**Background**

Thin-film deposition tools need a clean high vacuum, and oil or bearing grease in the chamber spoils the film. We want a magnetically levitated turbomolecular pump that bolts, inlet up, under the chamber's gate valve. A dry backing pump and a separate controller are already on the tool.

**Goals**

- Nitrogen speed of at least 700 L/s at the inlet, with protection fitted that stops debris over 5 mm.
- Ultimate pressure of 5 × 10⁻⁸ mbar or lower after a bake at 100 °C at the inlet flange.
- Full compression against an outlet pressure of up to 2 mbar.
- No oil or grease inside.
- Three years of continuous running between overhauls.
- A mains failure at full speed must not damage the pump.
- If the rotor breaks at full speed, every fragment stays inside.

**Constraints**

- Volume: 400 a year.
- Inlet: JIS B 2290 VG200, flange 300 mm across, eight 15 mm holes on a 270 mm circle.
- Outlet: KF40 to ISO 2861, at the side.
- Controller cable: 54 contacts, shell size 28, 1 3/4-18 UNS coupling. It supplies at most 600 W, and 5 A to each magnet circuit.
- Height: at most 380 mm with storage covers fitted.
- Mass: at most 45 kg, for a lift by two people.
- Cooling: 2 L/min of water at up to 25 °C and 5 bar. The base must stay below 70 °C, also during run-up.
- Gases: nitrogen, argon, helium and hydrogen. No corrosive gases.
- Factory cost: at most €9,000 without the controller.

---

**Catching the gas and letting it out**

Nitrogen at room temperature arrives at 11.8 L/s on every square centimetre of opening, so blade area comes first. With tips at 100 mm radius and roots at 42 mm, the top row offers π(10² − 4.2²) = 259 cm², or 3,050 L/s arriving. I expect to keep about a third of that, near 990 L/s, and about 820 L/s through a debris screen. Both are estimates to be tested. If the top rows started at 68 mm radius, like the rows below them, the area would be 169 cm² and the speed about 650 L/s, too little even without a screen.

At 33,000 rpm the tips run at 3,456 × 0.1 = 346 m/s, about three quarters of the mean speed of the nitrogen molecules they hit. Nine rotor rows alternate with eight stator rows. The two upper rotor rows are 12 mm high and steep, for speed. Then come two of 7 mm and five flat ones of 4.5 mm, for compression.

The outlet is harder. At 2 mbar a nitrogen molecule flies about 0.03 mm between collisions, so blades lose their grip, and more blade rows would add height without curing that. Below the blades I put a smooth drum, 150 mm across, inside a sleeve with six helical grooves 3 mm deep. It drags the dense gas down into a ring channel in the base.

**A rotor that wraps its own bearings**

Motor and bearings could sit below the rotor. That stacks about 220 mm of rotor, 162 mm of bearing column and 80 mm of base: 460 mm against the allowed 380. So the rotor is a bell, and the column stands up inside it, 100 mm across in a bore of 104.

The bell is one piece of 7075-T6, turned and then milled on five axes. Separate discs would allow whole stator rings, but each would have to be shrunk onto the bell and keep its grip while both grow at speed. The 6 mm drum wall carries ρω²r² = 2,810 × (3,456 × 0.072)² = 174 MPa as a free ring. I estimate about 300 MPa locally at the edges of the hub's screw holes. The drum grows about 0.18 mm at speed and more with heat, so the sleeve stands 0.8 mm off it.

A one-piece rotor forces the stators into halves that slide in from the sides. The four upper and middle rows are milled from 6061. The four lower rows have 40 short vanes each and make 3,200 halves a year, so I stamp them from 0.8 mm 5052 sheet. Milling them too would spend the cost target on the least demanding blades.

**Floating, and landing**

Two radial magnets and two sensor rings sit in the column, with the motor between the magnets. A pair of ring magnets pulls a thrust disc up and down. The radial gap and each axial gap are 0.4 mm. At lift-off the upper axial gap is 0.6 mm. With 160 turns at 4 A, the field is 4π × 10⁻⁷ × 640 / 0.0012 = 0.67 T, and on 1,175 mm² of pole face that pulls about 210 N. The rotor is about 5.8 kg, or 57 N.

When power fails, the motor can feed the magnets as a generator while the rotor slows. Then the shaft lands on dry ceramic-ball bearings: one above, two below. Their play is 0.2 mm in every direction, half the magnetic gap, so poles, drum and blades stay clear. Even with the shaft tilted, the top blade tips use about 0.4 mm of their 1 mm.

The shaft is hardened and ground 42CrMo4. Its laminated targets and stainless sleeves are shrunk on, each with a bore 0.1 mm larger in radius than that of the ring below, so a ring slides freely to its own seat. The brittle motor magnet is bonded on a slip fit instead. The bell's pilot sits inside the steel shaft, where heat tightens it; a bell bored to fit over the shaft would loosen.

**Holding the stack and a burst**

Nested 6061 spacers clamp the stator rims. Eight M8 screws at 12 N m draw a shoulder in the casing onto the stack with 8 × 12 / (0.2 × 0.008) = 60 kN. The casing could sit on the base with a face seal, but then stack and seal would compete for the same closing length. I leave it 0.5 mm clear of the base and seal it radially on a spigot, with the 3 mm cord squeezed 23%.

The casing is stainless 304 with a 6 mm tube wall, far more than 1 bar needs, because it must stop fragments. Cut from one billet, 300 mm across and 250 long, it would start at 140 kg of steel for a part of about 15 kg. Three turned rings, welded from inside and then finished as one, cost much less metal.

**A base for water, wires and ports**

The base is 6061. It holds about 2.8 L of metal, so steel would add 2.8 × 5.2 = 14.6 kg and break the mass limit. Aluminium also carries heat to the cooling water, which runs in a bent stainless tube bonded into a groove underneath. No water joint lies inside the vacuum.

All 54 contacts are used. The looms come down the column, are tied to four bars along the cavity wall, and leave by a 22 mm cross bore. The column's windings and the connector's solder joints are potted, because bare motor terminals could flash over at outlet pressure. Axial magnets and sensor board have plugs, so the lower bearings can be changed without unsoldering.

The column, bottom cover and spacers are turned, and milled where needed. Cores and targets are laser-cut electrical steel, bonded and ground in place. I buy the touchdown bearings, motor magnet, hermetic connector, gap sensors, O-rings and KF clamp.

**Building it**

The wired cores slide into the column as one stack, are keyed and potted, and their bores are ground in line. The shaft gets its rings, then the bell, and the whole is balanced with disc and nut, which are marked and removed. Column and connector go onto the base, then the drag sleeve, and the rotor is lowered over the column. Lower bearings, upper axial magnet, disc, nut, lower axial magnet and sensors follow from below. Stators and spacers stack upward, the casing closes over them, and the bottom cover, ports and screen finish it.

**Against the brief**

- Speed of 700 L/s: estimated 820 with the screen; to be tested.
- Debris over 5 mm: met. The screen's holes are 3.5 mm. It costs about a sixth of the speed.
- Ultimate pressure and the 100 °C bake: to be tested; rated 1 × 10⁻⁸ mbar and 120 °C.
- Outlet at 2 mbar: to be tested. I estimate that the drag stage holds about 4 mbar.
- No oil or grease: met; the touchdown bearings run dry.
- Three years between overhauls, and mains failure: to be tested. The hot bell's fatigue and creep must be worked out first.
- Burst: to be tested. Casing screws and dowels should bear about 28 kN m against an estimated 26, which is thin. The four dowels must be made thicker before the burst test and release, so that the joint still holds if the burst is harder than I estimate.
- Inlet, outlet and cable interfaces: met in size, with a 300 mm flange, eight 15 mm holes on 270 mm, KF40, and 54 contacts in shell 28 with 1 3/4-18 UNS. The contacts' order must still be asked of the buyer.
- Supply: met at steady currents, with 500 W for the motor and under 20 W for the magnets against 600 W. Peaks of 4.2 A stay under the 5 A limit.
- Height: met, 345 mm over the cover bolts against 380.
- Mass: met. The specification carries 38 kg; the parts with cover, clamp and blank add up to about 40.5, against 45. The specification must be corrected.
- Base below 70 °C: estimated 61 °C at 500 W with water at 25 °C; to be tested.
- Water at 5 bar: met; the tube's 1 mm wall carries 0.5 × 4 / 1 = 2 MPa, and 304 yields at about 200.
- Gases: the materials suit the four listed, but argon's heating of the rotor is still to be tested. The aluminium stators are bare, so corrosive gas is excluded.
- Volume of 400 a year: not shown; the bell's five-axis time must be worked out.
- Cost: not costed; quotes must be set against €9,000 before release. Stamped lower stators, the welded casing and standard bought parts serve it.

Three weak spots stay open. The first bending mode may lie as low as 700 Hz, only 27% above the running 550 Hz; the shaft must be stiffened unless calculation shows that the magnets can damp it. The lower stators may yield at about 200 mbar across a row, so the chamber must be vented slowly. The buyer has yet to say whether the tool can; if not, the 0.8 mm sheet must be thicker. And the rotor sheds heat mainly by radiation, so the tool must keep its gas flow under a limit, which I have to find by test and state before release. The model still has the four dowels at their original thickness and states no gas-flow limit.

design.py (build123d, millimetres) builds the pieces and their assembly, and ends with product, the parts list, where each made piece names the folder of its shop programs. Its other words: bodies: what moves as one, the first standing still; joins: how the copies of a body hold; joints: a tree, each at 0 in the pose drawn; order: each copy with the way it comes from, and how far; show: about six seconds of the product at work; in_place: wound, tied or threaded where it sits; yearly: how many are made in a year; spec: the ratings, loads, sizes and flows of such a product; harnesses: wires and cables with their ends, holds and runs, cut to length. Part 1 of 2:

FILE: design.py
"""Compound turbomolecular pump on five-axis magnetic bearings: 1,000 L/s, 33,000 rpm, VG200 inlet, KF40 foreline."""
from itertools import accumulate
from math import cos, hypot, radians, sin, sqrt, tan

from build123d import *


# Names that end in _R are radii, in _Z heights over the floor; hole circles are (radius, count, first angle).
EDGE, PLAY, SHRINK = 0.3, 0.05, 0.015  # broken edges; radial play of spigots; radial interference of shrink fits
CLEAR = {3: 3.4, 4: 4.5, 5: 5.5, 6: 6.6, 8: 9, 12: 14}
TAPPED = {3: 7.5, 4: 10, 5: 11, 6: 12, 8: 15, 12: 24}  # depth of blind threads
CORD, GLAND_W, GLAND_H = 3, 4, 2.3  # O-rings, squeezed 23%

# Casing, inlet to JIS B 2290 VG200
BASE_R, BASE_H, SKIRT_Z, CONE_Z, INLET_Z = 128, 80, 113, 122, 330
TUBE_R, BORE_R, INLET_R, SOCKET, BLEND = 115, 109, 101, 2, 6
SEAM_Z, BEVEL = 126, (4, 2.5)  # depth and width of the bevels that the welds in the casing's bore fill
CASING_Z, MOUTH = BASE_H + 0.5, (1, 3)  # the casing stands on the stator stack, clear of the base; lead-in of its bore
FLANGE_R, FLANGE_T, FLANGE_HOLE, FLANGE_HOLES = 150, 16, 15, (135, 8, 22.5)
GROOVE_R, GROOVE_W, GROOVE_H, INLET_CORD = 112.5, 8, 4.5, 6
FLANGE_Z = INLET_Z - FLANGE_T
SHOULDER_Z = FLANGE_Z + 3
COVER_T, COVER_HOLES, COVER_BOLTS = 2, *[(FLANGE_HOLES[0], n, FLANGE_HOLES[2]) for n in (4, 2)]
WASHER_T, SPRING_WASHER_T = 2.5, 3
SCREEN_R, SCREEN_T, SCREEN_SEAT, SCREEN_SCREWS = 109.5, 0.4, 6.5, (105.5, 4, 0)
FRAME_T, SPOKES, SPOKE_W = 4, 8, 4
MESH_PITCH, MESH_D = 4, 3.5
CASING_SCREWS, CASING_SCREW_Z, COUNTERBORE = (119, 8, 22.5), 32, 14
DOWELS, DOWEL_D, DOWEL_L, DOWEL_DEPTH = (CASING_SCREWS[0], 4, 45), 10, 24, 14  # they share a crash's torque with the screws
ANCHORS = (105, 4, 45)  # M12 in the underside, for legs, a frame or eye bolts

# Ports in the base
PORT_Z, FORELINE_FLAT, CONNECTOR_FLAT = 48, 121, 124
PORT_SPIGOT_R, PORT_SPIGOT_L, FORELINE_D, FORELINE_DEPTH, STUB_SEAT, WIRE_ROOM = 20.5, 5, 38, 50, 5.5, 28
STUB_L, STUB_R, STUB_FOOT_T = 40, 21.5, 5
KF_R, KF_RIM, KF_TAPER, KF_RECESS_R, KF_RECESS_H, KF_WEB = 27.5, 3, 15, 20.6, 2.5, 3.9  # ISO 2861 KF40
CLAW_R, CLAW_ANGLES = 36, (33, 147, 213, 327)
CLAW_TOE, CLAW_HEEL, CLAW_STEP, CLAW_W, CLAW_H = 13, 7, 8, 14, 11
HEEL_L, HEEL_H = 3, 0.8
CLAMP_R, CLAMP_BORE_R, CLAMP_W, CLAMP_FORK, CLAMP_TURN = 37, 25, 16, 6, 5
HINGE_PIN, BOLT_PIN, LUG_X, LUG_TOP = (7, -40.5), (10.5, 41), (5, 16), 49
CONNECTOR_SIDE, CONNECTOR_T, CONNECTOR_L, CONNECTOR_HOLES = 57, 10, 50, (31.4, 4, 45)
SHELL_R, COUPLING_D = 21.5, 44.45  # MIL-DTL-5015 shell 28, 1 3/4-18 UNS
PURGE_ANGLE, PURGE_D, PURGE_PITCH, PURGE_DEPTH, PURGE_MOUTH, PURGE_BORE = -60, 9.73, 0.907, 13, 12, 4  # Rp 1/8

# Inside of the base
CAVITY_R, CHANNEL_R, CHANNEL_Z, WIRE_BORE = 56, (69, 88), 62, 22
SUMP_Z, SUMP_W, SUMP_ARC = 40, 18, (260, 280)
SPIGOT_Z, SEAL_Z = BASE_H + 14, BASE_H + 5
BOTTOM_R, BOTTOM_T, BOTTOM_Z, BOTTOM_SCREWS = 75, 7, 13, (68, 6, 0)

# Cooling water: a loop of tube in the base's underside, with its ends at the back for 10 mm compression fittings
WATER_D, WATER_WALL, WATER_PLAY, WATER_Z = 10, 1, 0.1, 12
LOOP_R, LOOP_BEND_R, LOOP_TURN, LOOP_STRAIGHT, WATER_END = 88, 25, 55, 20, FLANGE_R

# Blading. Kind: root radius, height, count, angle at the root, angle at the tip, thickness
BLADES = {"lower": (75, 4.5, 36, 25, 20, 1.2), "middle": (68, 7, 32, 45, 30, 1.5), "upper": (42, 12, 20, 60, 30, 1.5)}
STAGES = 4 * ["lower"] + 2 * ["middle"] + 2 * ["upper"]
TAPER, ROOT_FILLET = {"lower": (1.4, 0.8), "middle": (2.2, 1), "upper": (3, 1)}, 2  # the rotor's blades: thickness at root and tip
SHEET_T, VANES, CHORD, RISE, KNEE, SLIT, RELIEF_W = 0.8, 40, 9.5, 23, -4, 0.8, 0.5  # the lower stators are sheet
LUGS = (3, 1.8), (5, 4.5)  # length and width of the lugs that carry each vane, on the inner and outer rim
TIP_R, RIM_R, RIB_W, BLADE_GAP, NEST, SPACER_R = 100, 105, 3, 1.5, 2, BORE_R - 0.2
PITCH = {kind: 2 * (blade[1] + BLADE_GAP) for kind, blade in BLADES.items()}
STEP, VENT_D = NEST + 0.1, 3
STACK_Z = SHOULDER_Z - sum(PITCH[kind] for kind in STAGES)
STATOR_ROWS = list(zip(STAGES, accumulate((PITCH[kind] for kind in STAGES), initial=STACK_Z)))
ROTOR_ROWS = [(kind, z + PITCH[kind] / 2) for kind, z in [("lower", STACK_Z - PITCH["lower"]), *STATOR_ROWS]]

# Rotor bell and drag stage
DRUM_R, DRUM_WALL, DRUM_Z, BELL_R = BLADES["lower"][0], 6, 95, 52
HUB_Z, HUB_T, WELL_R, ROTOR_SCREWS = 250, 26, 24, (14.5, 6, 0)
PILOT_R, PILOT_L, PILOT_FIT = 8, 8, 0.01  # the bell's pilot sits in the steel shaft, so that heat tightens it
BELL_TRIM, DISC_TRIM = (32, 12, 0), (25.5, 8, 0)  # the two planes of M3 holes for balance screws
DRAG_R, DRAG_H, DRAG_SPIGOT, DRAG_SCREWS = DRUM_R + 0.8, ROTOR_ROWS[0][1] - 3 - BASE_H, 4, (94.5, 6, 15)  # the drum grows 0.2 at speed
DRAG_STARTS, DRAG_LEAD, DRAG_GROOVE, DRAG_DEPTH = 6, 120, 16, 3  # grooves of one depth
FOOT_T = 8  # flanges of column and drag stator

# Column and what it holds, from the bottom up
COLUMN_R, COLUMN_Z, COLUMN_TOP_Z, COLUMN_SCREWS = 50, 74, 236, (62, 6, 30)
CORE_R, YOKE_R, POLE_R, LEDGE_R = 45, 38.5, 20, 41
CORE_PLAY, LINER, POTTING_Z, ROOF_Z = 0.02, 0.2, 94, 221  # the cores slide in and are potted; an epoxy coat lines their slots
KEY_ANGLE, KEY_W, KEY_DEPTH, KEY_L = 45, 3.5, 1.3, 6  # a set screw in a notch keys each core
AIR_GAP, TOUCH_GAP = 0.4, 0.2
SENSOR_H, LOWER_H, MOTOR_H, UPPER_H, SHORT_H, LONG_H = 4, 12, 24, 20, 10, 16
CORE_Z = list(accumulate([SENSOR_H, SHORT_H, LOWER_H, LONG_H, MOTOR_H, LONG_H, UPPER_H, SHORT_H, SENSOR_H], initial=99))
KEY_Z = [(foot + top) / 2 for foot, top in zip(CORE_Z[::2], CORE_Z[1::2])]
THROAT_R, THROAT_Z = POLE_R + 1, CORE_Z[-1] + 2  # the potting stands back from the upper touchdown journal
COILS, COIL_L = (25, 8, 22.5), 11
MAGNET_POLE, SENSOR_POLE = (8, 4.5), (4, 3)  # width of the pole, build of its coil
POLE_RINGS = [(CORE_Z[0], SENSOR_H, SENSOR_POLE), (CORE_Z[2], LOWER_H, MAGNET_POLE), (CORE_Z[6], UPPER_H, MAGNET_POLE),
              (CORE_Z[8], SENSOR_H, SENSOR_POLE)]
MOTOR_SLOTS, MOTOR_TOOTH, SLOT_R, END_TURNS = 12, 5, (22, 32), 10
PILL = 2, 2.5  # radius and height of the motor's thermistor
WIRE_HOLES, MAGNET_SCREWS, WIRE_SLOT, LOOM_H = (37.5, 4, 0), (37.5, 4, 45), (5, 4.5), 4
UPPER_BEARING, LOWER_BEARING = (20, 31, 12), (10, 18.5, 9)  # 6908 and 7904: radii and width
RETAINER_T, RETAINER_SCREWS = 2, (35, 4, 45)
HOUSING_Z, HOUSING_SCREWS = 68, (50.5, 6, 15)
CUP_R, CUP_H, CUP_GROOVE, CUP_SLOT = 43, 16, (21, 30, 12), 165
DISC_R, DISC_T, PLATE_T = 33, 6, 5
DISC_Z = HOUSING_Z - CUP_H - AIR_GAP - DISC_T
PLATE_Z = DISC_Z - AIR_GAP - CUP_H - PLATE_T
PROBES, PROBE_THREAD, PROBE_L, PROBE_GAP = [(0, 0), (0, -11.5)], (5, 0.5), 12, 1  # axial place, speed
BOARD_SIZE, BOARD_Y, BOARD_HOLES, STANDOFF_H = (42, 20, 1.6), 21, [(-16.5, 0), (16.5, 0)], 5
PROBE_PADS = [(-12, 6.5), (12, 6.5)]

# The wiring's way
LOOMS = {"Sensors": (90, 4.5), "Radial magnets": (180, 5.5), "Motor": (270, 3.5)}  # where each comes down the column, and how thick it is
LOOM_R, BUS_R, SLACK_R, COILED_R = 35.5, 39, 50.5, 18.5  # down between the coils, round under each core, in the cavity, behind the connector
NOTCH_W, WIRE_CHAMFER = 8, 2  # notches of the bearing housing; edges that the looms bend round
BAR_ANGLES, BAR_R, BAR_W, BAR_T = (30, 120, 240, 330), 53, 11.4, 1
BAR_SCREW_R, BAR_SEAT = 41.5, (12, 3)
RUNG_Z, RUNG_H, WINDOW_W = range(21, 58, 9), 4, 5
BAR_REACH, BAR_DROP = BAR_R - BAR_SCREW_R, HOUSING_Z + BAR_SEAT[1] - RUNG_Z[0] + RUNG_H / 2

# Shaft
SHAFT_R, TARGET_R, STOP_R, DISC_BORE_R = 14, POLE_R - AIR_GAP, 13, 7
SENSOR_TARGET_H, OVERHANG, SHORT_SLEEVE_H, LONG_SLEEVE_H = 10, 2, 6, 14
RING_Z = list(accumulate([SENSOR_TARGET_H, SHORT_SLEEVE_H, LOWER_H + OVERHANG, LONG_SLEEVE_H, MOTOR_H + OVERHANG, LONG_SLEEVE_H,
                          UPPER_H + OVERHANG, SHORT_SLEEVE_H, SENSOR_TARGET_H], initial=CORE_Z[0] - (SENSOR_TARGET_H - SENSOR_H) / 2))
RING_R = [SHAFT_R + 0.1 * k for k in range(-4, 5)]  # each ring has its own step, and drops freely over those below
SEAT_R = [r - PLAY if r == SHAFT_R else r + SHRINK for r in RING_R]  # the brittle magnet, in the middle, is bonded on a slip fit
SEATS = [corner for below, r, z in zip([STOP_R, *SEAT_R], SEAT_R, RING_Z) for corner in ((below, z), (r, z + 1))] + [(SEAT_R[-1], RING_Z[-1])]
NUT_THREAD, NUT_H, NUT_DEPTH, NUT_FLATS, NUT_SPIGOT, RELIEF = (10, 1), 15, 11.5, 19, 3, (0.8, 2.5)
LOCK_H, LOCK_L = 7, 8  # two set screws, opposite for balance, bear on the shaft's plain end
SHAFT_Z, NUT_Z, THREAD_Z = DISC_Z - 10, DISC_Z - NUT_H, (DISC_Z - 5, DISC_Z + NUT_SPIGOT)
JOURNAL_R = LOWER_BEARING[0] - TOUCH_GAP, UPPER_BEARING[0] - TOUCH_GAP
STOP_Z = HOUSING_Z - TOUCH_GAP, HOUSING_Z + 2 * LOWER_BEARING[2] + TOUCH_GAP
HEAD_R, HEAD_T, SLIP = 24, 9, 0.002  # the thrust disc is honed to slide on its own shaft
SAFETY_WASHER = 3.2, 5, 0.7

ON_FLOOR = (Align.CENTER, Align.CENTER, Align.MIN)
HANGING = (Align.CENTER, Align.CENTER, Align.MAX)


def polar(r, angle, z=0):
    return r * cos(radians(angle)), r * sin(radians(angle)), z


def around(circle, z=0):
    return [Pos(Z=z) * place for place in PolarLocations(*circle).local_locations]


def turned(*corners, foot=0, edge=EDGE):
    """Revolves a half section, given anticlockwise as (radius, height) or (radius, height, fillet); outside corners are chamfered."""
    points = [Vector(c[0], c[1] - foot) for c in corners]
    with BuildPart() as body:
        with BuildSketch(Plane.XZ) as section:
            Polygon(*points, align=None)
            for corner, before, point, after in zip(corners, points[-1:] + points, points, points[1:] + points):
                vertex = section.vertices().sort_by_distance(point)[0]
                come, go = (point - before).normalized(), (after - point).normalized()
                if len(corner) == 3:
                    fillet(vertex, corner[2])
                elif edge and point.X > 0 and come.cross(go).Z > 0.999:
                    chamfer(vertex, edge)
        revolve(axis=Axis.Z)
    return body.part


def ring(inner, outer, height, edge=EDGE):
    return turned((inner, 0), (outer, 0), (outer, height), (inner, height), edge=edge)


def tapped_hole(d):
    Hole(d / 2, TAPPED[d])


def radial(r, angle, z):
    """A place whose axis points away from the pump's."""
    return Plane(polar(r, angle, z), (0, 0, 1), polar(1, angle)).location


def kf_back(r):
    """Thickness of a KF flange at a radius."""
    return KF_RIM + (KF_R - r) * tan(radians(KF_TAPER))


FORELINE = Plane((0, -FORELINE_FLAT, PORT_Z), (1, 0, 0), (0, -1, 0)).location
CONNECTOR = Plane((CONNECTOR_FLAT, 0, PORT_Z), (0, 1, 0), (1, 0, 0)).location
EARTH = CONNECTOR * Pos(0, -16, -WIRE_ROOM)
BASE_SENSOR = CONNECTOR * Pos(15, 0, -WIRE_ROOM)
MOTOR_SENSOR = radial(SLOT_R[1] + 2 + PLAY, LOOMS["Sensors"][0] - 20, CORE_Z[4] - END_TURNS / 2)  # on the end turns
VENTS = [radial(SPACER_R, angle, (STACK_Z - SPIGOT_Z) / 2) for angle in (0, 180)]
WATER_X, WATER_Y, _ = (Pos(-LOOP_BEND_R, 0) * Rot(Z=LOOP_TURN) * Pos(LOOP_R + LOOP_BEND_R, LOOP_STRAIGHT)).position
PURGE = radial(BASE_R, PURGE_ANGLE, PORT_Z)
KEYS = [radial(COLUMN_R, KEY_ANGLE, z - BASE_H) for z in KEY_Z]
LOCKS = [radial(SHAFT_R, angle, LOCK_H) for angle in (90, 270)]
CLAWS = [FORELINE * Rot(Z=angle) * Pos(CLAW_R, 0) for angle in CLAW_ANGLES]
CLAMP = FORELINE * Pos(Z=STUB_L + KF_WEB / 2) * Rot(Z=-CLAMP_TURN)
JAWS = [CLAMP * Rot(Y=180), CLAMP]
WING_NUT = CLAMP * Pos(LUG_X[1], BOLT_PIN[1]) * Rot(0, 90, 90)
FLIP = Rot(X=180)
CUPS = [Pos(Z=HOUSING_Z - CUP_H), Pos(Z=DISC_Z - AIR_GAP) * FLIP]
NOTCHES = [Rot(Z=angle) * Pos(LOOM_R, 0) for angle, _ in LOOMS.values()]
BARS = [Rot(Z=angle) * Pos(BAR_SCREW_R, 0) for angle in BAR_ANGLES]
BAR_FEET = [bar * Pos(Z=BAR_SEAT[1]) for bar in BARS]
BOARD = Pos(0, BOARD_Y, PLATE_Z - STANDOFF_H) * FLIP
MESH = [(x, y) for row in range(-29, 30) for column in range(-25, 26)
        if hypot(x := (column + row % 2 / 2) * MESH_PITCH, y := row * MESH_PITCH * sqrt(3) / 2) < INLET_R - MESH_PITCH / 2]


# Vacuum envelope

def water_loop(aside=0):
    with BuildLine() as loop:
        leg = Line((WATER_X + aside, WATER_END), (WATER_X + aside, WATER_Y))
        for r, turn, length in ((LOOP_BEND_R - aside, LOOP_TURN, LOOP_STRAIGHT), (LOOP_R + aside, -180 - 2 * LOOP_TURN, LOOP_STRAIGHT),
                                (LOOP_BEND_R - aside, LOOP_TURN, WATER_END - WATER_Y)):
            bend = JernArc(leg @ 1, leg % 1, r, turn)
            leg = PolarLine(bend @ 1, length, direction=bend % 1)
    return loop.wire()


def make_cooling_pipe():
    with BuildPart() as pipe:
        with BuildSketch(Plane.XZ.offset(-WATER_END)), Locations((WATER_X, 0)):
            Circle(WATER_D / 2)
            Circle(WATER_D / 2 - WATER_WALL, mode=Mode.SUBTRACT)
        sweep(path=water_loop())
    return pipe.part


def make_base():
    spigot_r, seal_r, gland_r, recess_r = BORE_R - PLAY, BORE_R - GLAND_H, CAVITY_R + GLAND_W, BOTTOM_R + 1
    with BuildPart() as base:
        add(turned((recess_r, 0), (BASE_R, 0), (BASE_R, BASE_H), (spigot_r, BASE_H), (spigot_r, SEAL_Z), (seal_r, SEAL_Z),
                   (seal_r, SEAL_Z + GLAND_W), (spigot_r, SEAL_Z + GLAND_W), (spigot_r, SPIGOT_Z - STEP),
                   (RIM_R - PLAY, SPIGOT_Z - STEP), (RIM_R - PLAY, SPIGOT_Z), (INLET_R, SPIGOT_Z), (INLET_R, BASE_H), (CAVITY_R, BASE_H),
                   (CAVITY_R, BOTTOM_Z + GLAND_H), (gland_r, BOTTOM_Z + GLAND_H), (gland_r, BOTTOM_Z), (recess_r, BOTTOM_Z), edge=0.5))
        with BuildSketch(Plane.XY.offset(BASE_H)):  # exhaust channel
            Circle(CHANNEL_R[1])
            Circle(CHANNEL_R[0], mode=Mode.SUBTRACT)
        extrude(amount=CHANNEL_Z - BASE_H, mode=Mode.SUBTRACT)
        with BuildSketch(Plane.XY.offset(SUMP_Z)):  # its way down to the foreline
            SlotArc(Edge.make_circle(sum(CHANNEL_R) / 2, Plane.XY, *SUMP_ARC), SUMP_W)
        extrude(amount=CHANNEL_Z - SUMP_Z, mode=Mode.SUBTRACT)
        with Locations(FORELINE, CONNECTOR):
            Box(BASE_R, 2 * BASE_H, 10, align=ON_FLOOR, mode=Mode.SUBTRACT)
            Hole(PORT_SPIGOT_R + GLAND_W, GLAND_H)
        with Locations(FORELINE):
            Hole(PORT_SPIGOT_R, STUB_SEAT)
            Hole(FORELINE_D / 2, FORELINE_DEPTH)
        with Locations(CLAWS):
            tapped_hole(6)
        with Locations(CONNECTOR):
            Hole(PORT_SPIGOT_R, WIRE_ROOM)
            Hole(WIRE_BORE / 2, CONNECTOR_FLAT)
            with PolarLocations(*CONNECTOR_HOLES):
                tapped_hole(4)
        with Locations(radial(CAVITY_R + WIRE_CHAMFER, 0, PORT_Z)):  # the looms turn into the bore here
            Cone(WIRE_BORE / 2 + 3 * WIRE_CHAMFER, WIRE_BORE / 2, 3 * WIRE_CHAMFER, align=HANGING, mode=Mode.SUBTRACT)
        with Locations(CONNECTOR * Pos(Z=-WIRE_ROOM)):
            Cone(WIRE_BORE / 2, WIRE_BORE / 2 + 0.5, 0.5, align=HANGING, mode=Mode.SUBTRACT)
        with Locations(EARTH, BASE_SENSOR):
            tapped_hole(4)
        with Locations(PURGE):
            CounterSinkHole(PURGE_D / 2, PURGE_MOUTH / 2, PURGE_DEPTH, 90)
            Hole(PURGE_BORE / 2, BASE_R)  # purge gas to the bearings
        with Locations(around(CASING_SCREWS)):
            Hole(CLEAR[8] / 2, BASE_H)
            Hole(COUNTERBORE / 2, CASING_SCREW_Z)
        with Locations(around(COLUMN_SCREWS, BASE_H) + around(DRAG_SCREWS, BASE_H) + around(BOTTOM_SCREWS, BOTTOM_Z)):
            tapped_hole(5)
        with Locations(around(DOWELS, BASE_H)):
            Hole(DOWEL_D / 2, DOWEL_DEPTH + 1)
        with PolarLocations(*ANCHORS):
            tapped_hole(12)
        with BuildSketch(Plane.XZ.offset(-WATER_END)), Locations((WATER_X, 0)):
            RectangleRounded(WATER_D + 2 * WATER_PLAY, 2 * WATER_Z + WATER_D, WATER_D / 2)
        sweep(path=water_loop(), mode=Mode.SUBTRACT)
    return base.part


def make_skirt(stock=0):
    """The casing's three pieces keep stock in the bore and on the end faces until they are welded."""
    lip_r, root = TUBE_R - 1, SEAM_Z - NEST
    with BuildPart() as skirt:
        add(turned((BORE_R + MOUTH[0] - stock, CASING_Z - stock), (BASE_R, CASING_Z - stock, EDGE), (BASE_R, SKIRT_Z, 3), (TUBE_R, CONE_Z, BLEND),
                   (TUBE_R, SEAM_Z), (lip_r, SEAM_Z), (lip_r, root), (BORE_R + BEVEL[0], root), (BORE_R, root - BEVEL[1]),
                   (BORE_R - stock, root - BEVEL[1] - 1), (BORE_R - stock, CASING_Z + MOUTH[1]), foot=CASING_Z, edge=0))
        with PolarLocations(*CASING_SCREWS):
            tapped_hole(8)
        with PolarLocations(*DOWELS):
            Hole(DOWEL_D / 2 + 0.1, DOWEL_L - DOWEL_DEPTH + 1)
    return skirt.part


def make_casing_tube(stock=0):
    lip_r, top, (deep, wide) = TUBE_R - 1 - PLAY, FLANGE_Z + SOCKET - SEAM_Z, BEVEL
    return turned((BORE_R - stock, wide + 1 - NEST), (BORE_R, wide - NEST), (BORE_R + deep, -NEST), (lip_r, -NEST), (lip_r, 0), (TUBE_R, 0),
                  (TUBE_R, top), (BORE_R + deep, top), (BORE_R - stock, top - deep - stock), edge=0)


def flange_ring(stock=0):
    seat, seat_r, top = FLANGE_T - SCREEN_SEAT + stock, SCREEN_R + 0.5 - stock, FLANGE_T + stock
    return turned((TUBE_R + PLAY, 0), (FLANGE_R, 0), (FLANGE_R, top), (seat_r, top), (seat_r, seat), (INLET_R, seat), (INLET_R, SOCKET),
                  (TUBE_R + PLAY, SOCKET), edge=0.5)


def make_inlet_flange():
    with BuildPart() as flange:
        add(flange_ring())
        Cylinder(BORE_R, SHOULDER_Z - FLANGE_Z, align=ON_FLOOR, mode=Mode.SUBTRACT)
        with BuildSketch(Plane.XY.offset(FLANGE_T)):
            Circle(GROOVE_R + GROOVE_W)
            Circle(GROOVE_R, mode=Mode.SUBTRACT)
        extrude(amount=-GROOVE_H, mode=Mode.SUBTRACT)
        with PolarLocations(*FLANGE_HOLES):
            Hole(FLANGE_HOLE / 2)
        with PolarLocations(*SCREEN_SCREWS):
            Hole(1.5)
    return flange.part


def make_inlet_cover():
    """Keeps dust out in store; it comes off for use and bears no vacuum."""
    with BuildPart() as cover:
        with BuildSketch():
            Circle(FLANGE_R)
            with PolarLocations(*COVER_HOLES):
                Circle(CLEAR[12] / 2, mode=Mode.SUBTRACT)
        extrude(amount=COVER_T)
    return cover.part


def make_screen_frame():
    with BuildPart() as frame:
        with BuildSketch() as outline:
            Circle(SCREEN_R)
            Circle(INLET_R, mode=Mode.SUBTRACT)
            with PolarLocations(0, SPOKES // 2, 0, 180):
                Rectangle(INLET_R + SCREEN_R, SPOKE_W)
            fillet(outline.edges().filter_by(GeomType.LINE).vertices(), 2)
            with PolarLocations(*SCREEN_SCREWS):
                Circle(CLEAR[3] / 2, mode=Mode.SUBTRACT)
        extrude(amount=FRAME_T)
    return frame.part


def make_inlet_screen():
    cell, hole = Wire.make_circle(MESH_D / 2), Wire.make_circle(CLEAR[3] / 2)
    sheet = Face(Wire.make_circle(SCREEN_R), [Pos(place) * cell for place in MESH] + [place * hole for place in around(SCREEN_SCREWS)])
    with BuildPart() as screen:
        extrude(sheet, SCREEN_T, clean=False)
    return screen.part


def make_bottom_cover():
    spigot_r = CAVITY_R - PLAY
    with BuildPart() as cover:
        add(turned((0, -BOTTOM_T), (BOTTOM_R, -BOTTOM_T), (BOTTOM_R, 0), (spigot_r, 0), (spigot_r, 4), (CAVITY_R - 3, 4), (CAVITY_R - 3, -3), (0, -3)))
        with PolarLocations(*BOTTOM_SCREWS):
            Hole(CLEAR[5] / 2)
    return cover.part


def make_foreline_stub():
    bore_r, spigot_r = FORELINE_D / 2, PORT_SPIGOT_R - PLAY
    return turned((bore_r, -PORT_SPIGOT_L), (spigot_r, -PORT_SPIGOT_L), (spigot_r, 0), (KF_R, 0), (KF_R, STUB_FOOT_T), (STUB_R, STUB_FOOT_T),
                  (STUB_R, STUB_L - kf_back(STUB_R)), (KF_R, STUB_L - KF_RIM), (KF_R, STUB_L), (KF_RECESS_R, STUB_L),
                  (KF_RECESS_R, STUB_L - KF_RECESS_H), (bore_r, STUB_L - KF_RECESS_H))


def make_blank_flange():
    return turned((0, KF_RECESS_H), (KF_RECESS_R, KF_RECESS_H), (KF_RECESS_R, 0), (KF_R, 0), (KF_R, KF_RIM),
                  (KF_RECESS_R, kf_back(KF_RECESS_R)), (0, kf_back(KF_RECESS_R)))


def make_claw():
    """It stands on heel and toe only, so that its screw presses the stub down."""
    with BuildPart() as claw:
        with BuildSketch(Plane.XZ):
            Polygon((-CLAW_STEP, HEEL_H), (CLAW_HEEL - HEEL_L, HEEL_H), (CLAW_HEEL - HEEL_L, 0), (CLAW_HEEL, 0), (CLAW_HEEL, CLAW_H),
                    (-CLAW_TOE, CLAW_H), (-CLAW_TOE, STUB_FOOT_T), (-CLAW_STEP, STUB_FOOT_T), align=None)
        extrude(amount=CLAW_W / 2, both=True)
        Hole(CLEAR[6] / 2)
    return claw.part


# Pumping stages

def blade_sections(kind, lean, taper=None):
    """A blade's sections just beyond root and tip, as x and four corners (y, z); its top edge leans toward lean * Y."""
    root_r, height, _, *angles, even = BLADES[kind]
    for x, angle, thick in zip((root_r - 2, INLET_R + 1), angles, taper or (even, even)):
        run, half = lean * height / 2 / tan(radians(angle)), thick / 2 / sin(radians(angle))
        yield x, [(-run - half, 0), (-run + half, 0), (run + half, height), (run - half, height)]


def blade(kind, lean, taper=None):
    with BuildPart() as vane:
        for x, corners in blade_sections(kind, lean, taper):
            with BuildSketch(Plane.YZ.offset(x)):
                Polygon(*corners, align=None)
        loft(ruled=True)
    return vane.part


def rotor_row(kind):
    root_r, height, count = BLADES[kind][:3]
    vane = blade(kind, -1, TAPER[kind]) & Cylinder(TIP_R, 50, rotation=(0, 0, 180))
    with BuildPart() as row:
        add(ring(root_r - 2 * RIB_W, root_r, height, edge=0))
        with PolarLocations(0, count, 180 / count):
            add(vane)
        fillet(row.edges().filter_by(GeomType.BSPLINE).filter_by(lambda edge: hypot((edge @ 0.5).X, (edge @ 0.5).Y) < root_r + 1), ROOT_FILLET)
    return row.part


def rotor_bell(discs=True):
    """The rotor as turned, with a full disc for each row of blades, or with none."""
    outside, neck_r = [], DRUM_R
    for (kind, z), above in zip(ROTOR_ROWS, STAGES + [None]):
        top = z + BLADES[kind][1]
        outside += [(neck_r, z), (TIP_R, z), (TIP_R, top)] if discs else [(neck_r, top)]
        neck_r = BLADES[above][0] - RIB_W - BLADE_GAP if above else WELL_R
        outside += [(neck_r, top)] * (neck_r != outside[-1][0])
    inner_r, pilot_r, shoulder = DRUM_R - DRUM_WALL, PILOT_R + PILOT_FIT, ROTOR_ROWS[0][1] - 8
    return turned((inner_r, DRUM_Z, 0.5), (DRUM_R, DRUM_Z, 0.5), *outside, (neck_r, HUB_Z + HUB_T, 4), (0, HUB_Z + HUB_T), (0, HUB_Z - PILOT_L),
                  (pilot_r, HUB_Z - PILOT_L, 0.8), (pilot_r, HUB_Z), (36, HUB_Z, 8), (BELL_R, HUB_Z - 20, 12), (BELL_R, shoulder + 6, 5),
                  (inner_r, shoulder - 10, 10), foot=HUB_Z, edge=0)


def make_rotor():
    rows = {kind: rotor_row(kind) for kind in BLADES}
    with BuildPart() as rotor:
        add([rotor_bell(discs=False), *[Pos(Z=z - HUB_Z) * rows[kind] for kind, z in ROTOR_ROWS]])
        with PolarLocations(*ROTOR_SCREWS):
            Hole(CLEAR[6] / 2, HUB_T)
        with Locations(around(BELL_TRIM, SHOULDER_Z - BLADE_GAP - HUB_Z)):
            tapped_hole(3)
        Hole(CLEAR[6] / 2, HUB_T - TAPPED[6])
        with Locations((0, 0, HUB_T)):  # vents the pilot's socket, and takes a jacking screw
            tapped_hole(6)
    return rotor.part


def stator_rims(root_r):
    with BuildSketch() as rims:
        Circle(RIM_R - 2 * PLAY)
        Circle(INLET_R, mode=Mode.SUBTRACT)
        Circle(root_r)
        Circle(root_r - RIB_W, mode=Mode.SUBTRACT)
        split(bisect_by=Plane.ZX.offset(PLAY))
    return rims.sketch


def stator_half(kind):
    root_r, height, count = BLADES[kind][:3]
    with BuildPart() as stator:
        extrude(stator_rims(root_r), height)
        with PolarLocations(0, count // 2, 180 / count, 180):
            add(blade(kind, 1))
    return stator.part


def make_upper_stator():
    return stator_half("upper")


def make_middle_stator():
    return stator_half("middle")


def make_lower_stator():
    root_r, (inner, outer) = BLADES["lower"][0], LUGS
    run, lean = Vector(polar(CHORD, RISE)), Vector(polar(SHEET_T, 90 + RISE))
    outside, inside = Vector(KNEE, 0), Vector(KNEE - SHEET_T * tan(radians(RISE / 2)), SHEET_T)
    with BuildPart() as vane:
        with BuildSketch(Plane.YZ.offset(root_r + SLIT)) as section:
            Polygon((KNEE - SLIT, 0), outside, outside + run, outside + run + lean, inside, (KNEE - SLIT, SHEET_T), align=None)
            fillet(section.vertices().sort_by_distance(outside)[0], 2 * SHEET_T)
            fillet(section.vertices().sort_by_distance(inside)[0], SHEET_T)
        extrude(amount=INLET_R - root_r - 2 * SLIT)
        with Locations((root_r + inner[0], KNEE - SLIT)):
            Box(INLET_R - root_r - inner[0] - outer[0], SLIT + RELIEF_W, CHORD, align=Align.MIN, mode=Mode.SUBTRACT)
        for x, (length, width), end in (root_r - 1, inner, Align.MIN), (INLET_R + 1, outer, Align.MAX):
            with Locations((x, KNEE - RELIEF_W)):
                Box(length + 1, width - RELIEF_W, SHEET_T, align=(end, Align.MAX, Align.MIN))
    with BuildPart() as stator:
        extrude(stator_rims(root_r), SHEET_T)
        with PolarLocations(0, VANES // 2, 180 / VANES, 180):
            add(vane.part)
        with PolarLocations(root_r - 1, 1, 180 / VANES), Locations((inner[0], KNEE + RELIEF_W)):  # a bar closes this end
            Box(INLET_R - root_r - outer[0], CHORD, SHEET_T, align=(Align.MIN, Align.MAX, Align.MIN))
        split(bisect_by=Plane.ZX.offset(PLAY))
    return stator.part


def spacer(rim, pitch):
    """Its skirt centres a stator's rim and nests on the ring below; its ledge clamps that rim."""
    step = pitch - STEP
    return turned((RIM_R, -NEST), (SPACER_R, -NEST), (SPACER_R, step), (RIM_R - PLAY, step), (RIM_R - PLAY, pitch), (INLET_R, pitch),
                  (INLET_R, rim), (RIM_R, rim))


def make_upper_spacer():
    return spacer(BLADES["upper"][1], PITCH["upper"])


def make_middle_spacer():
    return spacer(BLADES["middle"][1], PITCH["middle"])


def make_lower_spacer():
    return spacer(SHEET_T, PITCH["lower"])


def make_foot_spacer():
    with BuildPart() as foot:
        add(spacer(0, STACK_Z - SPIGOT_Z))
        with Locations(VENTS):  # the gap between stack and casing is pumped out below the blades
            Hole(VENT_D / 2, 10)
    return foot.part


def drag_sleeve():
    outer_r = CHANNEL_R[1] - PLAY
    return turned((DRAG_R, -DRAG_SPIGOT), (outer_r, -DRAG_SPIGOT), (outer_r, 0), (TIP_R, 0), (TIP_R, FOOT_T), (DRAG_R + 10, FOOT_T),
                  (DRAG_R + 10, DRAG_H), (DRAG_R, DRAG_H))


def make_drag_stator():
    start = -DRAG_SPIGOT - DRAG_GROOVE / 2 - 1
    with BuildPart() as groove:
        with BuildLine():
            Helix(DRAG_LEAD, DRAG_LEAD, DRAG_R, center=(0, 0, start))
        with BuildSketch(Plane.XZ), Locations((DRAG_R, start)):
            Rectangle(2 * DRAG_DEPTH, DRAG_GROOVE)
        sweep(is_frenet=True)
    with BuildPart() as stator:
        add(drag_sleeve())
        with PolarLocations(0, DRAG_STARTS):
            add(groove.part, mode=Mode.SUBTRACT)
        with PolarLocations(*DRAG_SCREWS):
            Hole(CLEAR[5] / 2)
    return stator.part


# Column, bearings and motor

def make_column():
    flange_r, spigot_r, seat_r, seat = CHANNEL_R[0] - 1, CAVITY_R - PLAY, UPPER_BEARING[1], COLUMN_TOP_Z - UPPER_BEARING[2]
    with BuildPart() as column:
        add(turned((CORE_R + MOUTH[0], COLUMN_Z), (spigot_r, COLUMN_Z), (spigot_r, BASE_H), (flange_r, BASE_H), (flange_r, BASE_H + FOOT_T),
                   (COLUMN_R, BASE_H + FOOT_T, 3), (COLUMN_R, seat), (COLUMN_R - 10, COLUMN_TOP_Z), (seat_r, COLUMN_TOP_Z), (seat_r, seat),
                   (seat_r - 3, seat), (seat_r - 3, ROOF_Z), (LEDGE_R, ROOF_Z, 1), (LEDGE_R, CORE_Z[-1]), (CORE_R, CORE_Z[-1]),
                   (CORE_R, COLUMN_Z + MOUTH[1]), foot=BASE_H))
        with PolarLocations(*COLUMN_SCREWS):
            Hole(CLEAR[5] / 2)
        with Locations(around(HOUSING_SCREWS, COLUMN_Z - BASE_H)):
            tapped_hole(4)
        with Locations(around(RETAINER_SCREWS, COLUMN_TOP_Z - BASE_H)):
            tapped_hole(3)
        with Locations(KEYS):
            tapped_hole(3)
    return column.part


def make_bearing_retainer():
    with BuildPart() as retainer:
        add(ring(UPPER_BEARING[1] - 3, RETAINER_SCREWS[0] + 4.5, RETAINER_T, edge=0))
        with PolarLocations(*RETAINER_SCREWS):
            Hole(CLEAR[3] / 2)
    return retainer.part


def make_bearing_housing():
    flange, spigot_r, seat_r, seat = COLUMN_Z - HOUSING_Z, CORE_R - PLAY / 2, LOWER_BEARING[1], 2 * LOWER_BEARING[2]
    with BuildPart() as housing:
        add(turned((seat_r, 0), (CAVITY_R - 1, 0), (CAVITY_R - 1, flange), (spigot_r, flange), (spigot_r, seat + 3), (seat_r - 2.5, seat + 3),
                   (seat_r - 2.5, seat), (seat_r, seat)))
        with PolarLocations(*HOUSING_SCREWS):
            Hole(CLEAR[4] / 2)
        with BuildSketch(), Locations(NOTCHES):  # the looms are laid in from the side, and sweep out past the axial magnets
            SlotCenterPoint((10, 0), (0, 0), NOTCH_W)
        extrude(amount=seat + 3, mode=Mode.SUBTRACT)
        with PolarLocations(*MAGNET_SCREWS):
            tapped_hole(4)
        with BuildSketch(), Locations(BARS):  # these seats keep the tie bars from turning, and sink their screws
            SlotCenterPoint((10, 0), (0, 0), BAR_SEAT[0])
        extrude(amount=BAR_SEAT[1], mode=Mode.SUBTRACT)
        with Locations(BAR_FEET):
            tapped_hole(3)
    return housing.part


def tie_bar_leg(length):
    """From its tip along +x; a tie goes round each rung between the windows."""
    with BuildSketch() as leg:
        Rectangle(length, BAR_W, align=(Align.MIN, Align.CENTER))
        fillet(leg.vertices().group_by(Axis.X)[0], 2)
        with Locations([(z - RUNG_Z[0] + RUNG_H, 0) for z in RUNG_Z]):
            RectangleRounded(RUNG_Z.step - RUNG_H, WINDOW_W, 1, align=(Align.MIN, Align.CENTER), mode=Mode.SUBTRACT)
    return leg.sketch


def make_tie_bar():
    """It hangs under the bearing housing, and keeps the looms at the cavity's wall, out of the axial magnets' way."""
    inner, outer, bend = BAR_REACH, BAR_REACH + BAR_T, 3 * BAR_T
    with BuildPart() as bar:
        with BuildSketch(Plane.XZ) as section:
            Polygon((0, 0), (0, -BAR_T), (inner, -BAR_T), (inner, -bend), (outer, -bend), (outer, 0), align=None)
            fillet(section.vertices().sort_by_distance((outer, 0))[0], 2 * BAR_T)
            fillet(section.vertices().sort_by_distance((inner, -BAR_T))[0], BAR_T)
        extrude(amount=BAR_W / 2, both=True)
        extrude(Plane((inner, 0, -BAR_DROP), (0, 0, 1), (1, 0, 0)) * tie_bar_leg(BAR_DROP - bend), BAR_T)
        Cylinder(BAR_W / 2, BAR_T, align=HANGING)
        Hole(CLEAR[3] / 2)
    return bar.part


def core_disc(stock):
    with BuildSketch() as disc:
        Circle(CORE_R - CORE_PLAY + stock)
        with PolarLocations(CORE_R, 1, KEY_ANGLE):
            Rectangle(2 * KEY_DEPTH, KEY_W, mode=Mode.SUBTRACT)
    return disc.sketch


def pole_core(height, pole, stock):
    with BuildPart() as core:
        with BuildSketch():
            add(core_disc(stock))
            Circle(YOKE_R, mode=Mode.SUBTRACT)
            with PolarLocations((POLE_R + YOKE_R) / 2, *COILS[1:]):
                Rectangle(YOKE_R - POLE_R + 2, pole[0])
            Circle(POLE_R - stock, mode=Mode.SUBTRACT)
        extrude(amount=height)
    return core.part


def pole_coil(height, pole, liner=LINER):
    width, build = pole
    with BuildPart() as coil:
        with BuildSketch(Plane.YZ):
            RectangleRounded(width + 2 * build, height + 2 * build, build)
            Rectangle(width + 2 * liner, height + 2 * liner, mode=Mode.SUBTRACT)
        extrude(amount=COIL_L)
    return coil.part


def make_upper_core(stock=0):
    return pole_core(UPPER_H, MAGNET_POLE, stock)


def make_lower_core(stock=0):
    return pole_core(LOWER_H, MAGNET_POLE, stock)


def make_sensor_core(stock=0):
    return pole_core(SENSOR_H, SENSOR_POLE, stock)


def make_upper_coil():
    return pole_coil(UPPER_H, MAGNET_POLE)


def make_lower_coil():
    return pole_coil(LOWER_H, MAGNET_POLE)


def make_sensor_coil():
    return pole_coil(SENSOR_H, SENSOR_POLE)


def motor_slots(liner=0):
    with BuildSketch() as slots:
        Circle(SLOT_R[1] - liner)
        Circle(SLOT_R[0] + liner, mode=Mode.SUBTRACT)
        with PolarLocations(SLOT_R[1], MOTOR_SLOTS):
            Rectangle(SLOT_R[1], MOTOR_TOOTH + 2 * liner, mode=Mode.SUBTRACT)
    return slots.sketch


def make_motor_core(stock=0):
    with BuildPart() as core:
        with BuildSketch():
            add(core_disc(stock))
            Circle(POLE_R - stock, mode=Mode.SUBTRACT)
            add(motor_slots(), mode=Mode.SUBTRACT)
            with PolarLocations(SLOT_R[0], MOTOR_SLOTS, 180 / MOTOR_SLOTS):
                Rectangle(6, 2, mode=Mode.SUBTRACT)
            with PolarLocations(*WIRE_HOLES):
                Circle(CLEAR[4] / 2, mode=Mode.SUBTRACT)
        extrude(amount=MOTOR_H)
    return core.part


def make_motor_winding(liner=LINER):
    with BuildPart() as winding:
        extrude(Pos(Z=-liner) * motor_slots(liner), MOTOR_H + 2 * liner)
        with Locations((0, 0, -END_TURNS), (0, 0, MOTOR_H + liner)):
            add(ring(SLOT_R[0] - 0.5, SLOT_R[1] + 2, END_TURNS - liner, edge=0))
    return winding.part


def make_column_potting():
    """Poured round a mandrel in the upturned column and cured hot: it seals the windings and leads their heat to the wall."""
    with BuildPart() as resin:
        add(turned((POLE_R, POTTING_Z), (CORE_R, POTTING_Z), (CORE_R, CORE_Z[0]), (LEDGE_R, CORE_Z[0]), (LEDGE_R, ROOF_Z, 1),
                   (THROAT_R, ROOF_Z), (THROAT_R, THROAT_Z), (POLE_R, THROAT_Z), edge=0))
        for z, height, pole in POLE_RINGS:
            with Locations((0, 0, z)):
                add(pole_core(height, pole, 0), mode=Mode.SUBTRACT)
            with Locations(around(COILS, z + height / 2)):
                add(pole_coil(height, pole, liner=0), mode=Mode.SUBTRACT)
        with Locations((0, 0, CORE_Z[4])):
            add(make_motor_core(), mode=Mode.SUBTRACT)
            add(make_motor_winding(liner=0), mode=Mode.SUBTRACT)
        with Locations(MOTOR_SENSOR):
            Hole(*PILL)
        for (angle, d), top in zip(LOOMS.values(), CORE_Z[8::-2]):  # the room that the looms fill, along the column and under each core
            with Locations(polar(LOOM_R, angle, top)):
                Cylinder(d / 2, top, align=HANGING, mode=Mode.SUBTRACT)
        with Locations(around(WIRE_HOLES, CORE_Z[3])[1:3]):
            Cylinder(CLEAR[4] / 2, CORE_Z[6] - CORE_Z[3], align=ON_FLOOR, mode=Mode.SUBTRACT)
        with Locations([(0, 0, z - LOOM_H) for z, _, _ in POLE_RINGS]):
            add(ring(WIRE_HOLES[0], LEDGE_R, LOOM_H, edge=0), mode=Mode.SUBTRACT)
    return resin.part


def make_short_column_ring():
    return ring(LEDGE_R, CORE_R - PLAY, SHORT_H)


def make_long_column_ring():
    return ring(LEDGE_R, CORE_R - PLAY, LONG_H)

def make_magnet_cup():
    (inner, outer, depth), bore_r = CUP_GROOVE, LOWER_BEARING[1] - 2.5
    with BuildPart() as cup:
        add(turned((bore_r, 0), (CUP_R, 0), (CUP_R, CUP_H - WIRE_CHAMFER), (CUP_R - WIRE_CHAMFER, CUP_H), (bore_r, CUP_H)))
        add(ring(inner, outer, depth, edge=0), mode=Mode.SUBTRACT)
        with PolarLocations(*MAGNET_SCREWS):
            Hole(CLEAR[4] / 2)
        with BuildSketch(Plane.XY.offset(CUP_H)), Locations(Rot(Z=CUP_SLOT)):  # both leads leave the coil's back here, clear of the looms
            SlotCenterPoint((CUP_R, 0), (inner + WIRE_SLOT[0] / 2 + LINER, 0), WIRE_SLOT[0])
        extrude(amount=-WIRE_SLOT[1], mode=Mode.SUBTRACT)
    return cup.part


def make_axial_coil():
    """It is wrapped in polyimide tape, and bedded in epoxy."""
    inner, outer, depth = CUP_GROOVE
    return ring(inner + LINER, outer - LINER, depth - 0.5 - LINER)


def make_gap_ring():
    with BuildPart() as gap_ring:
        add(ring(DISC_R + 1, CUP_R, DISC_T + 2 * AIR_GAP))
        with PolarLocations(*MAGNET_SCREWS):
            Hole(CLEAR[4] / 2)
    return gap_ring.part


def make_sensor_plate():
    with BuildPart() as plate:
        Cylinder(CUP_R + 1, PLATE_T, align=ON_FLOOR)
        with PolarLocations(*MAGNET_SCREWS):
            Hole(CLEAR[4] / 2)
        with Locations(PROBES):
            Hole(2.5)
        with Locations((0, BOARD_Y)), Locations(BOARD_HOLES):
            Hole(1.5)
    return plate.part


def make_memory_board():
    with BuildPart() as board:
        Box(*BOARD_SIZE, align=ON_FLOOR)
        with Locations(BOARD_HOLES):
            Hole(1.6)
    return board.part


# What turns with the rotor

def make_shaft():
    thread_r, disc_r, relief_z, socket_z = NUT_THREAD[0] / 2, DISC_BORE_R - SLIP, THREAD_Z[1] + RELIEF[1], HUB_Z - PILOT_L - 1
    (lower_r, upper_r), relief_r = JOURNAL_R, thread_r - RELIEF[0]
    with BuildPart() as shaft:
        add(turned((0, SHAFT_Z), (relief_r, SHAFT_Z), (relief_r, THREAD_Z[0] - RELIEF[0]), (thread_r, THREAD_Z[0]), (thread_r, THREAD_Z[1]),
                   (relief_r, THREAD_Z[1]), (relief_r, relief_z), (disc_r, relief_z), (disc_r, STOP_Z[0]), (lower_r, STOP_Z[0]), (lower_r, STOP_Z[1]),
                   (STOP_R, STOP_Z[1]), *SEATS, (upper_r, RING_Z[-1]), (upper_r, HUB_Z - HEAD_T), (HEAD_R, HUB_Z - HEAD_T), (HEAD_R, HUB_Z),
                   (PILOT_R + 1, HUB_Z), (PILOT_R, HUB_Z - 1), (PILOT_R, socket_z), (0, socket_z), foot=HUB_Z))
        with PolarLocations(*ROTOR_SCREWS):
            tapped_hole(6)
    return shaft.part


def target(step, stock):
    return ring(RING_R[step] - stock, TARGET_R + stock, RING_Z[step + 1] - RING_Z[step], edge=0)


def sleeve(step):
    return ring(RING_R[step], TARGET_R - 0.5, RING_Z[step + 1] - RING_Z[step])


def make_sensor_target(stock=0):
    return target(0, stock)


def make_short_sleeve():
    return sleeve(1)


def make_lower_target(stock=0):
    return target(2, stock)


def make_long_sleeve():
    return sleeve(3)


def make_upper_long_sleeve():
    return sleeve(5)


def make_upper_target(stock=0):
    return target(6, stock)


def make_upper_short_sleeve():
    return sleeve(7)


def make_upper_sensor_target(stock=0):
    return target(8, stock)


def make_thrust_disc():
    hub = HOUSING_Z - TOUCH_GAP - DISC_Z
    with BuildPart() as disc:
        add(turned((DISC_BORE_R, 0), (DISC_R, 0), (DISC_R, DISC_T), (STOP_R, DISC_T, 2), (STOP_R, hub), (DISC_BORE_R, hub)))
        with PolarLocations(*DISC_TRIM):
            tapped_hole(3)
    return disc.part


def make_shaft_nut():
    """Its closed end is the axial probe's target; its flats take the spanner and give the speed probe two pulses a turn."""
    spigot_r = DISC_BORE_R - 0.01  # centres it in the thrust disc
    with BuildPart() as nut:
        add(turned((0, 0), (SHAFT_R, 0), (SHAFT_R, NUT_H), (spigot_r, NUT_H), (spigot_r, NUT_H + NUT_SPIGOT), (0, NUT_H + NUT_SPIGOT)))
        with Locations((0, 0, NUT_H)):
            Hole(NUT_THREAD[0] / 2, NUT_DEPTH)
        with Locations(LOCKS):
            tapped_hole(4)
        with GridLocations(NUT_FLATS + 10, 0, 2, 1):
            Box(10, 2 * SHAFT_R, NUT_H / 2, align=ON_FLOOR, mode=Mode.SUBTRACT)
    return nut.part


# Bought parts

def socket_screw(d, length):
    head, key = {3: (5.5, 2.5), 4: (7, 3), 5: (8.5, 4), 6: (10, 5), 8: (13, 6)}[d]
    with BuildPart() as screw:
        add(turned((0, -length), (d / 2, -length), (d / 2, 0), (head / 2, 0), (head / 2, d), (0, d), edge=d / 15))
        with BuildSketch(Plane.XY.offset(d)):
            RegularPolygon(key / 2, 6, major_radius=False)
        extrude(amount=-0.55 * d, mode=Mode.SUBTRACT)
    return screw.part


def make_rotor_screw():
    with BuildPart() as screw:
        add(socket_screw(6, 35))
        Hole(0.75)
    return screw.part


def make_rotor_washer():
    with BuildPart() as washer:
        add(ring(*SAFETY_WASHER, edge=0))
        Box(12, 1, 0.5, mode=Mode.SUBTRACT)
    return washer.part


def button_screw(length):
    with BuildPart() as screw:
        add(turned((0, -length), (1.5, -length), (1.5, 0), (2.85, 0), (2.85, 1.65, 1.4), (0, 1.65), edge=0))
        with BuildSketch(Plane.XY.offset(1.65)):
            RegularPolygon(1, 6, major_radius=False)
        extrude(amount=-1.1, mode=Mode.SUBTRACT)
    return screw.part


def make_connector_screw():
    with BuildPart() as screw:
        add(turned((0, -16), (2, -16), (2, 0), (4, 0), (4, 3.1, 1.7), (0, 3.1)))
        with Locations((0, 0, 3.1)), PolarLocations(0, 2, 0, 180):
            Box(4.2, 1, 4, mode=Mode.SUBTRACT)
    return screw.part


def hexagon(flats, height):
    with BuildPart() as head:
        with BuildSketch():
            RegularPolygon(flats / 2, 6, major_radius=False)
        extrude(amount=height)
        add(turned((0, 0), (0.48 * flats, 0), (0.6 * flats, 1.3), (0.6 * flats, height - 1.3), (0.48 * flats, height), (0, height)),
            mode=Mode.INTERSECT)
    return head.part


def make_cover_bolt():
    with BuildPart() as bolt:
        add(hexagon(18, 7.5))
        Cylinder(6, 40, align=HANGING)
    return bolt.part


def make_cover_nut():
    with BuildPart() as nut:
        add(hexagon(18, 10.8))
        Hole(6)
    return nut.part


def make_spring_washer():
    with BuildPart() as washer:
        add(ring(6.1, 10.5, SPRING_WASHER_T))
        with Locations(Pos(8, 0, SPRING_WASHER_T / 2) * Rot(X=20)):
            Box(8, 1, 8, mode=Mode.SUBTRACT)
    return washer.part


def o_ring(inner_r, cord=CORD):
    with BuildPart() as seal:
        Torus(inner_r + cord / 2, cord / 2)
    return seal.part


def make_centring_ring():
    web, lip = KF_WEB / 2, KF_WEB / 2 + 2
    return turned((19.5, -lip), (20.5, -lip), (20.5, -web), (21.4, -web), (21, -0.8), (21, 0.8), (21.4, web), (20.5, web), (20.5, lip), (19.5, lip), edge=0)


def make_clamp_half():
    root_r = KF_R + 2.25
    with BuildPart() as half:
        with BuildSketch() as outline:
            Circle(CLAMP_R)
            Polygon((LUG_X[0], 0), (LUG_X[1], 0), (LUG_X[1], LUG_TOP), (LUG_X[0], LUG_TOP), align=None)
            SlotCenterPoint((HINGE_PIN[0] + 3, HINGE_PIN[1] + 7), HINGE_PIN, 12)
            Polygon((0.5, -50), (0.5, 0), (LUG_X[0], 0), (LUG_X[0], 50), (-50, 50), (-50, -50), align=None, mode=Mode.SUBTRACT)
            Circle(CLAMP_BORE_R, mode=Mode.SUBTRACT)
            fillet([outline.vertices().sort_by_distance((LUG_X[1], y))[0] for y in (33, -33)], 4)
        extrude(amount=CLAMP_W / 2, both=True)
        mouth, root = KF_WEB / 2 + kf_back(STUB_R), KF_WEB / 2 + kf_back(root_r)
        add(turned((STUB_R, -mouth), (root_r, -root), (root_r, root), (STUB_R, mouth), edge=0), rotation=(0, 0, 180), mode=Mode.SUBTRACT)
        with Locations((0, -KF_R)):  # the flanks are relieved at the hinge
            Box(16, 8, 2 * kf_back(CLAMP_BORE_R - 1) + KF_WEB, mode=Mode.SUBTRACT)
        with GridLocations(0, 90, 1, 2):
            Box(50, 20, CLAMP_FORK, mode=Mode.SUBTRACT)
        with Locations(HINGE_PIN, BOLT_PIN):
            Hole(1.5)
    return half.part


def make_clamp_link():
    with BuildPart() as link:
        with BuildSketch():
            SlotCenterToCenter(2 * HINGE_PIN[0], 8)
            with GridLocations(2 * HINGE_PIN[0], 0, 2, 1):
                Circle(1.55, mode=Mode.SUBTRACT)
        extrude(amount=CLAMP_FORK / 2 - 0.1, both=True)
    return link.part


def make_swing_bolt():
    with BuildPart() as bolt:
        Cylinder(4.5, CLAMP_FORK - 0.2)
        with BuildSketch(Plane.YZ):
            Circle(2.5)
        extrude(amount=48)
        Hole(1.55)
    return bolt.part


def make_wing_nut():
    with BuildPart() as nut:
        add(turned((0, 0), (6, 0), (6, 4), (5, 4), (4.5, 13), (0, 13)))
        with BuildSketch(Plane.XZ) as wings:
            Polygon((3, 5), (9, 8), (15, 22), (7, 23), (3, 12), align=None)
            fillet(wings.vertices().sort_by(Axis.Y)[-2:], 3)
            mirror(about=Plane.YZ)
        extrude(amount=1.25, both=True)
        Hole(2.5)
    return nut.part


PINS = [polar(r, 360 * k / n)[:2] for r, n in ((5, 6), (9, 12), (13, 16), (17, 20)) for k in range(n)]
PIN_R, PIN_TAIL, TAG_L, TAG_T = 0.5, PORT_SPIGOT_L + 5, 8, 0.5
POT_R, POT_H = 19.5, 9  # the well round the solder tails


def make_connector():
    """Its coupling thread takes the controller's plug."""
    spigot_r, thread_r, thread_z, back = PORT_SPIGOT_R - PLAY, COUPLING_D / 2, CONNECTOR_L - 16, -PORT_SPIGOT_L - POT_H
    with BuildPart() as connector:
        with BuildSketch():
            RectangleRounded(CONNECTOR_SIDE, CONNECTOR_SIDE, 5)
            with PolarLocations(*CONNECTOR_HOLES):
                Circle(CLEAR[4] / 2, mode=Mode.SUBTRACT)
        extrude(amount=CONNECTOR_T)
        add(turned((0, -PORT_SPIGOT_L), (POT_R, -PORT_SPIGOT_L), (POT_R, back), (spigot_r, back), (spigot_r, 1), (SHELL_R, 1), (SHELL_R, thread_z - 3),
                   (SHELL_R - 1, thread_z - 3), (SHELL_R - 1, thread_z), (thread_r, thread_z, 1), (thread_r, CONNECTOR_L, 1), (POT_R, CONNECTOR_L),
                   (POT_R, thread_z + 1), (0, thread_z + 1)))
        with BuildSketch(Plane.XY.offset(-PIN_TAIL)), Locations(PINS):
            Circle(PIN_R)
        extrude(amount=PIN_TAIL + thread_z + 8)
    return connector.part


def make_connector_potting():
    """Covers the solder joints, so that no discharge strikes in the fore-vacuum."""
    with BuildPart() as resin:
        Cylinder(POT_R, POT_H, align=HANGING)
        with Locations(PINS):
            Hole(PIN_R, PIN_TAIL - PORT_SPIGOT_L)
    return resin.part


def make_motor_thermistor():
    return ring(0, *PILL, edge=0)


def make_base_thermistor():
    with BuildPart() as probe:
        add(hexagon(7, 6))
        Cylinder(2, 7, align=HANGING)
    return probe.part


def set_screw(d, length, key):
    with BuildPart() as screw:
        add(turned((0, -length), (d / 2, -length), (d / 2, 0), (0, 0)))
        with BuildSketch():
            RegularPolygon(key / 2, 6, major_radius=False)
        extrude(amount=-0.8 * key, mode=Mode.SUBTRACT)
    return screw.part


def make_earth_tag():
    with BuildPart() as tag:
        with BuildSketch():
            Circle(4)
            SlotCenterPoint((TAG_L / 2, 0), (TAG_L, 0), 3.5)
            Circle(2.15, mode=Mode.SUBTRACT)
        extrude(amount=TAG_T)
    return tag.part


if __name__ == "__main__":
    def copies(piece, places):
        return [place * piece for place in places]
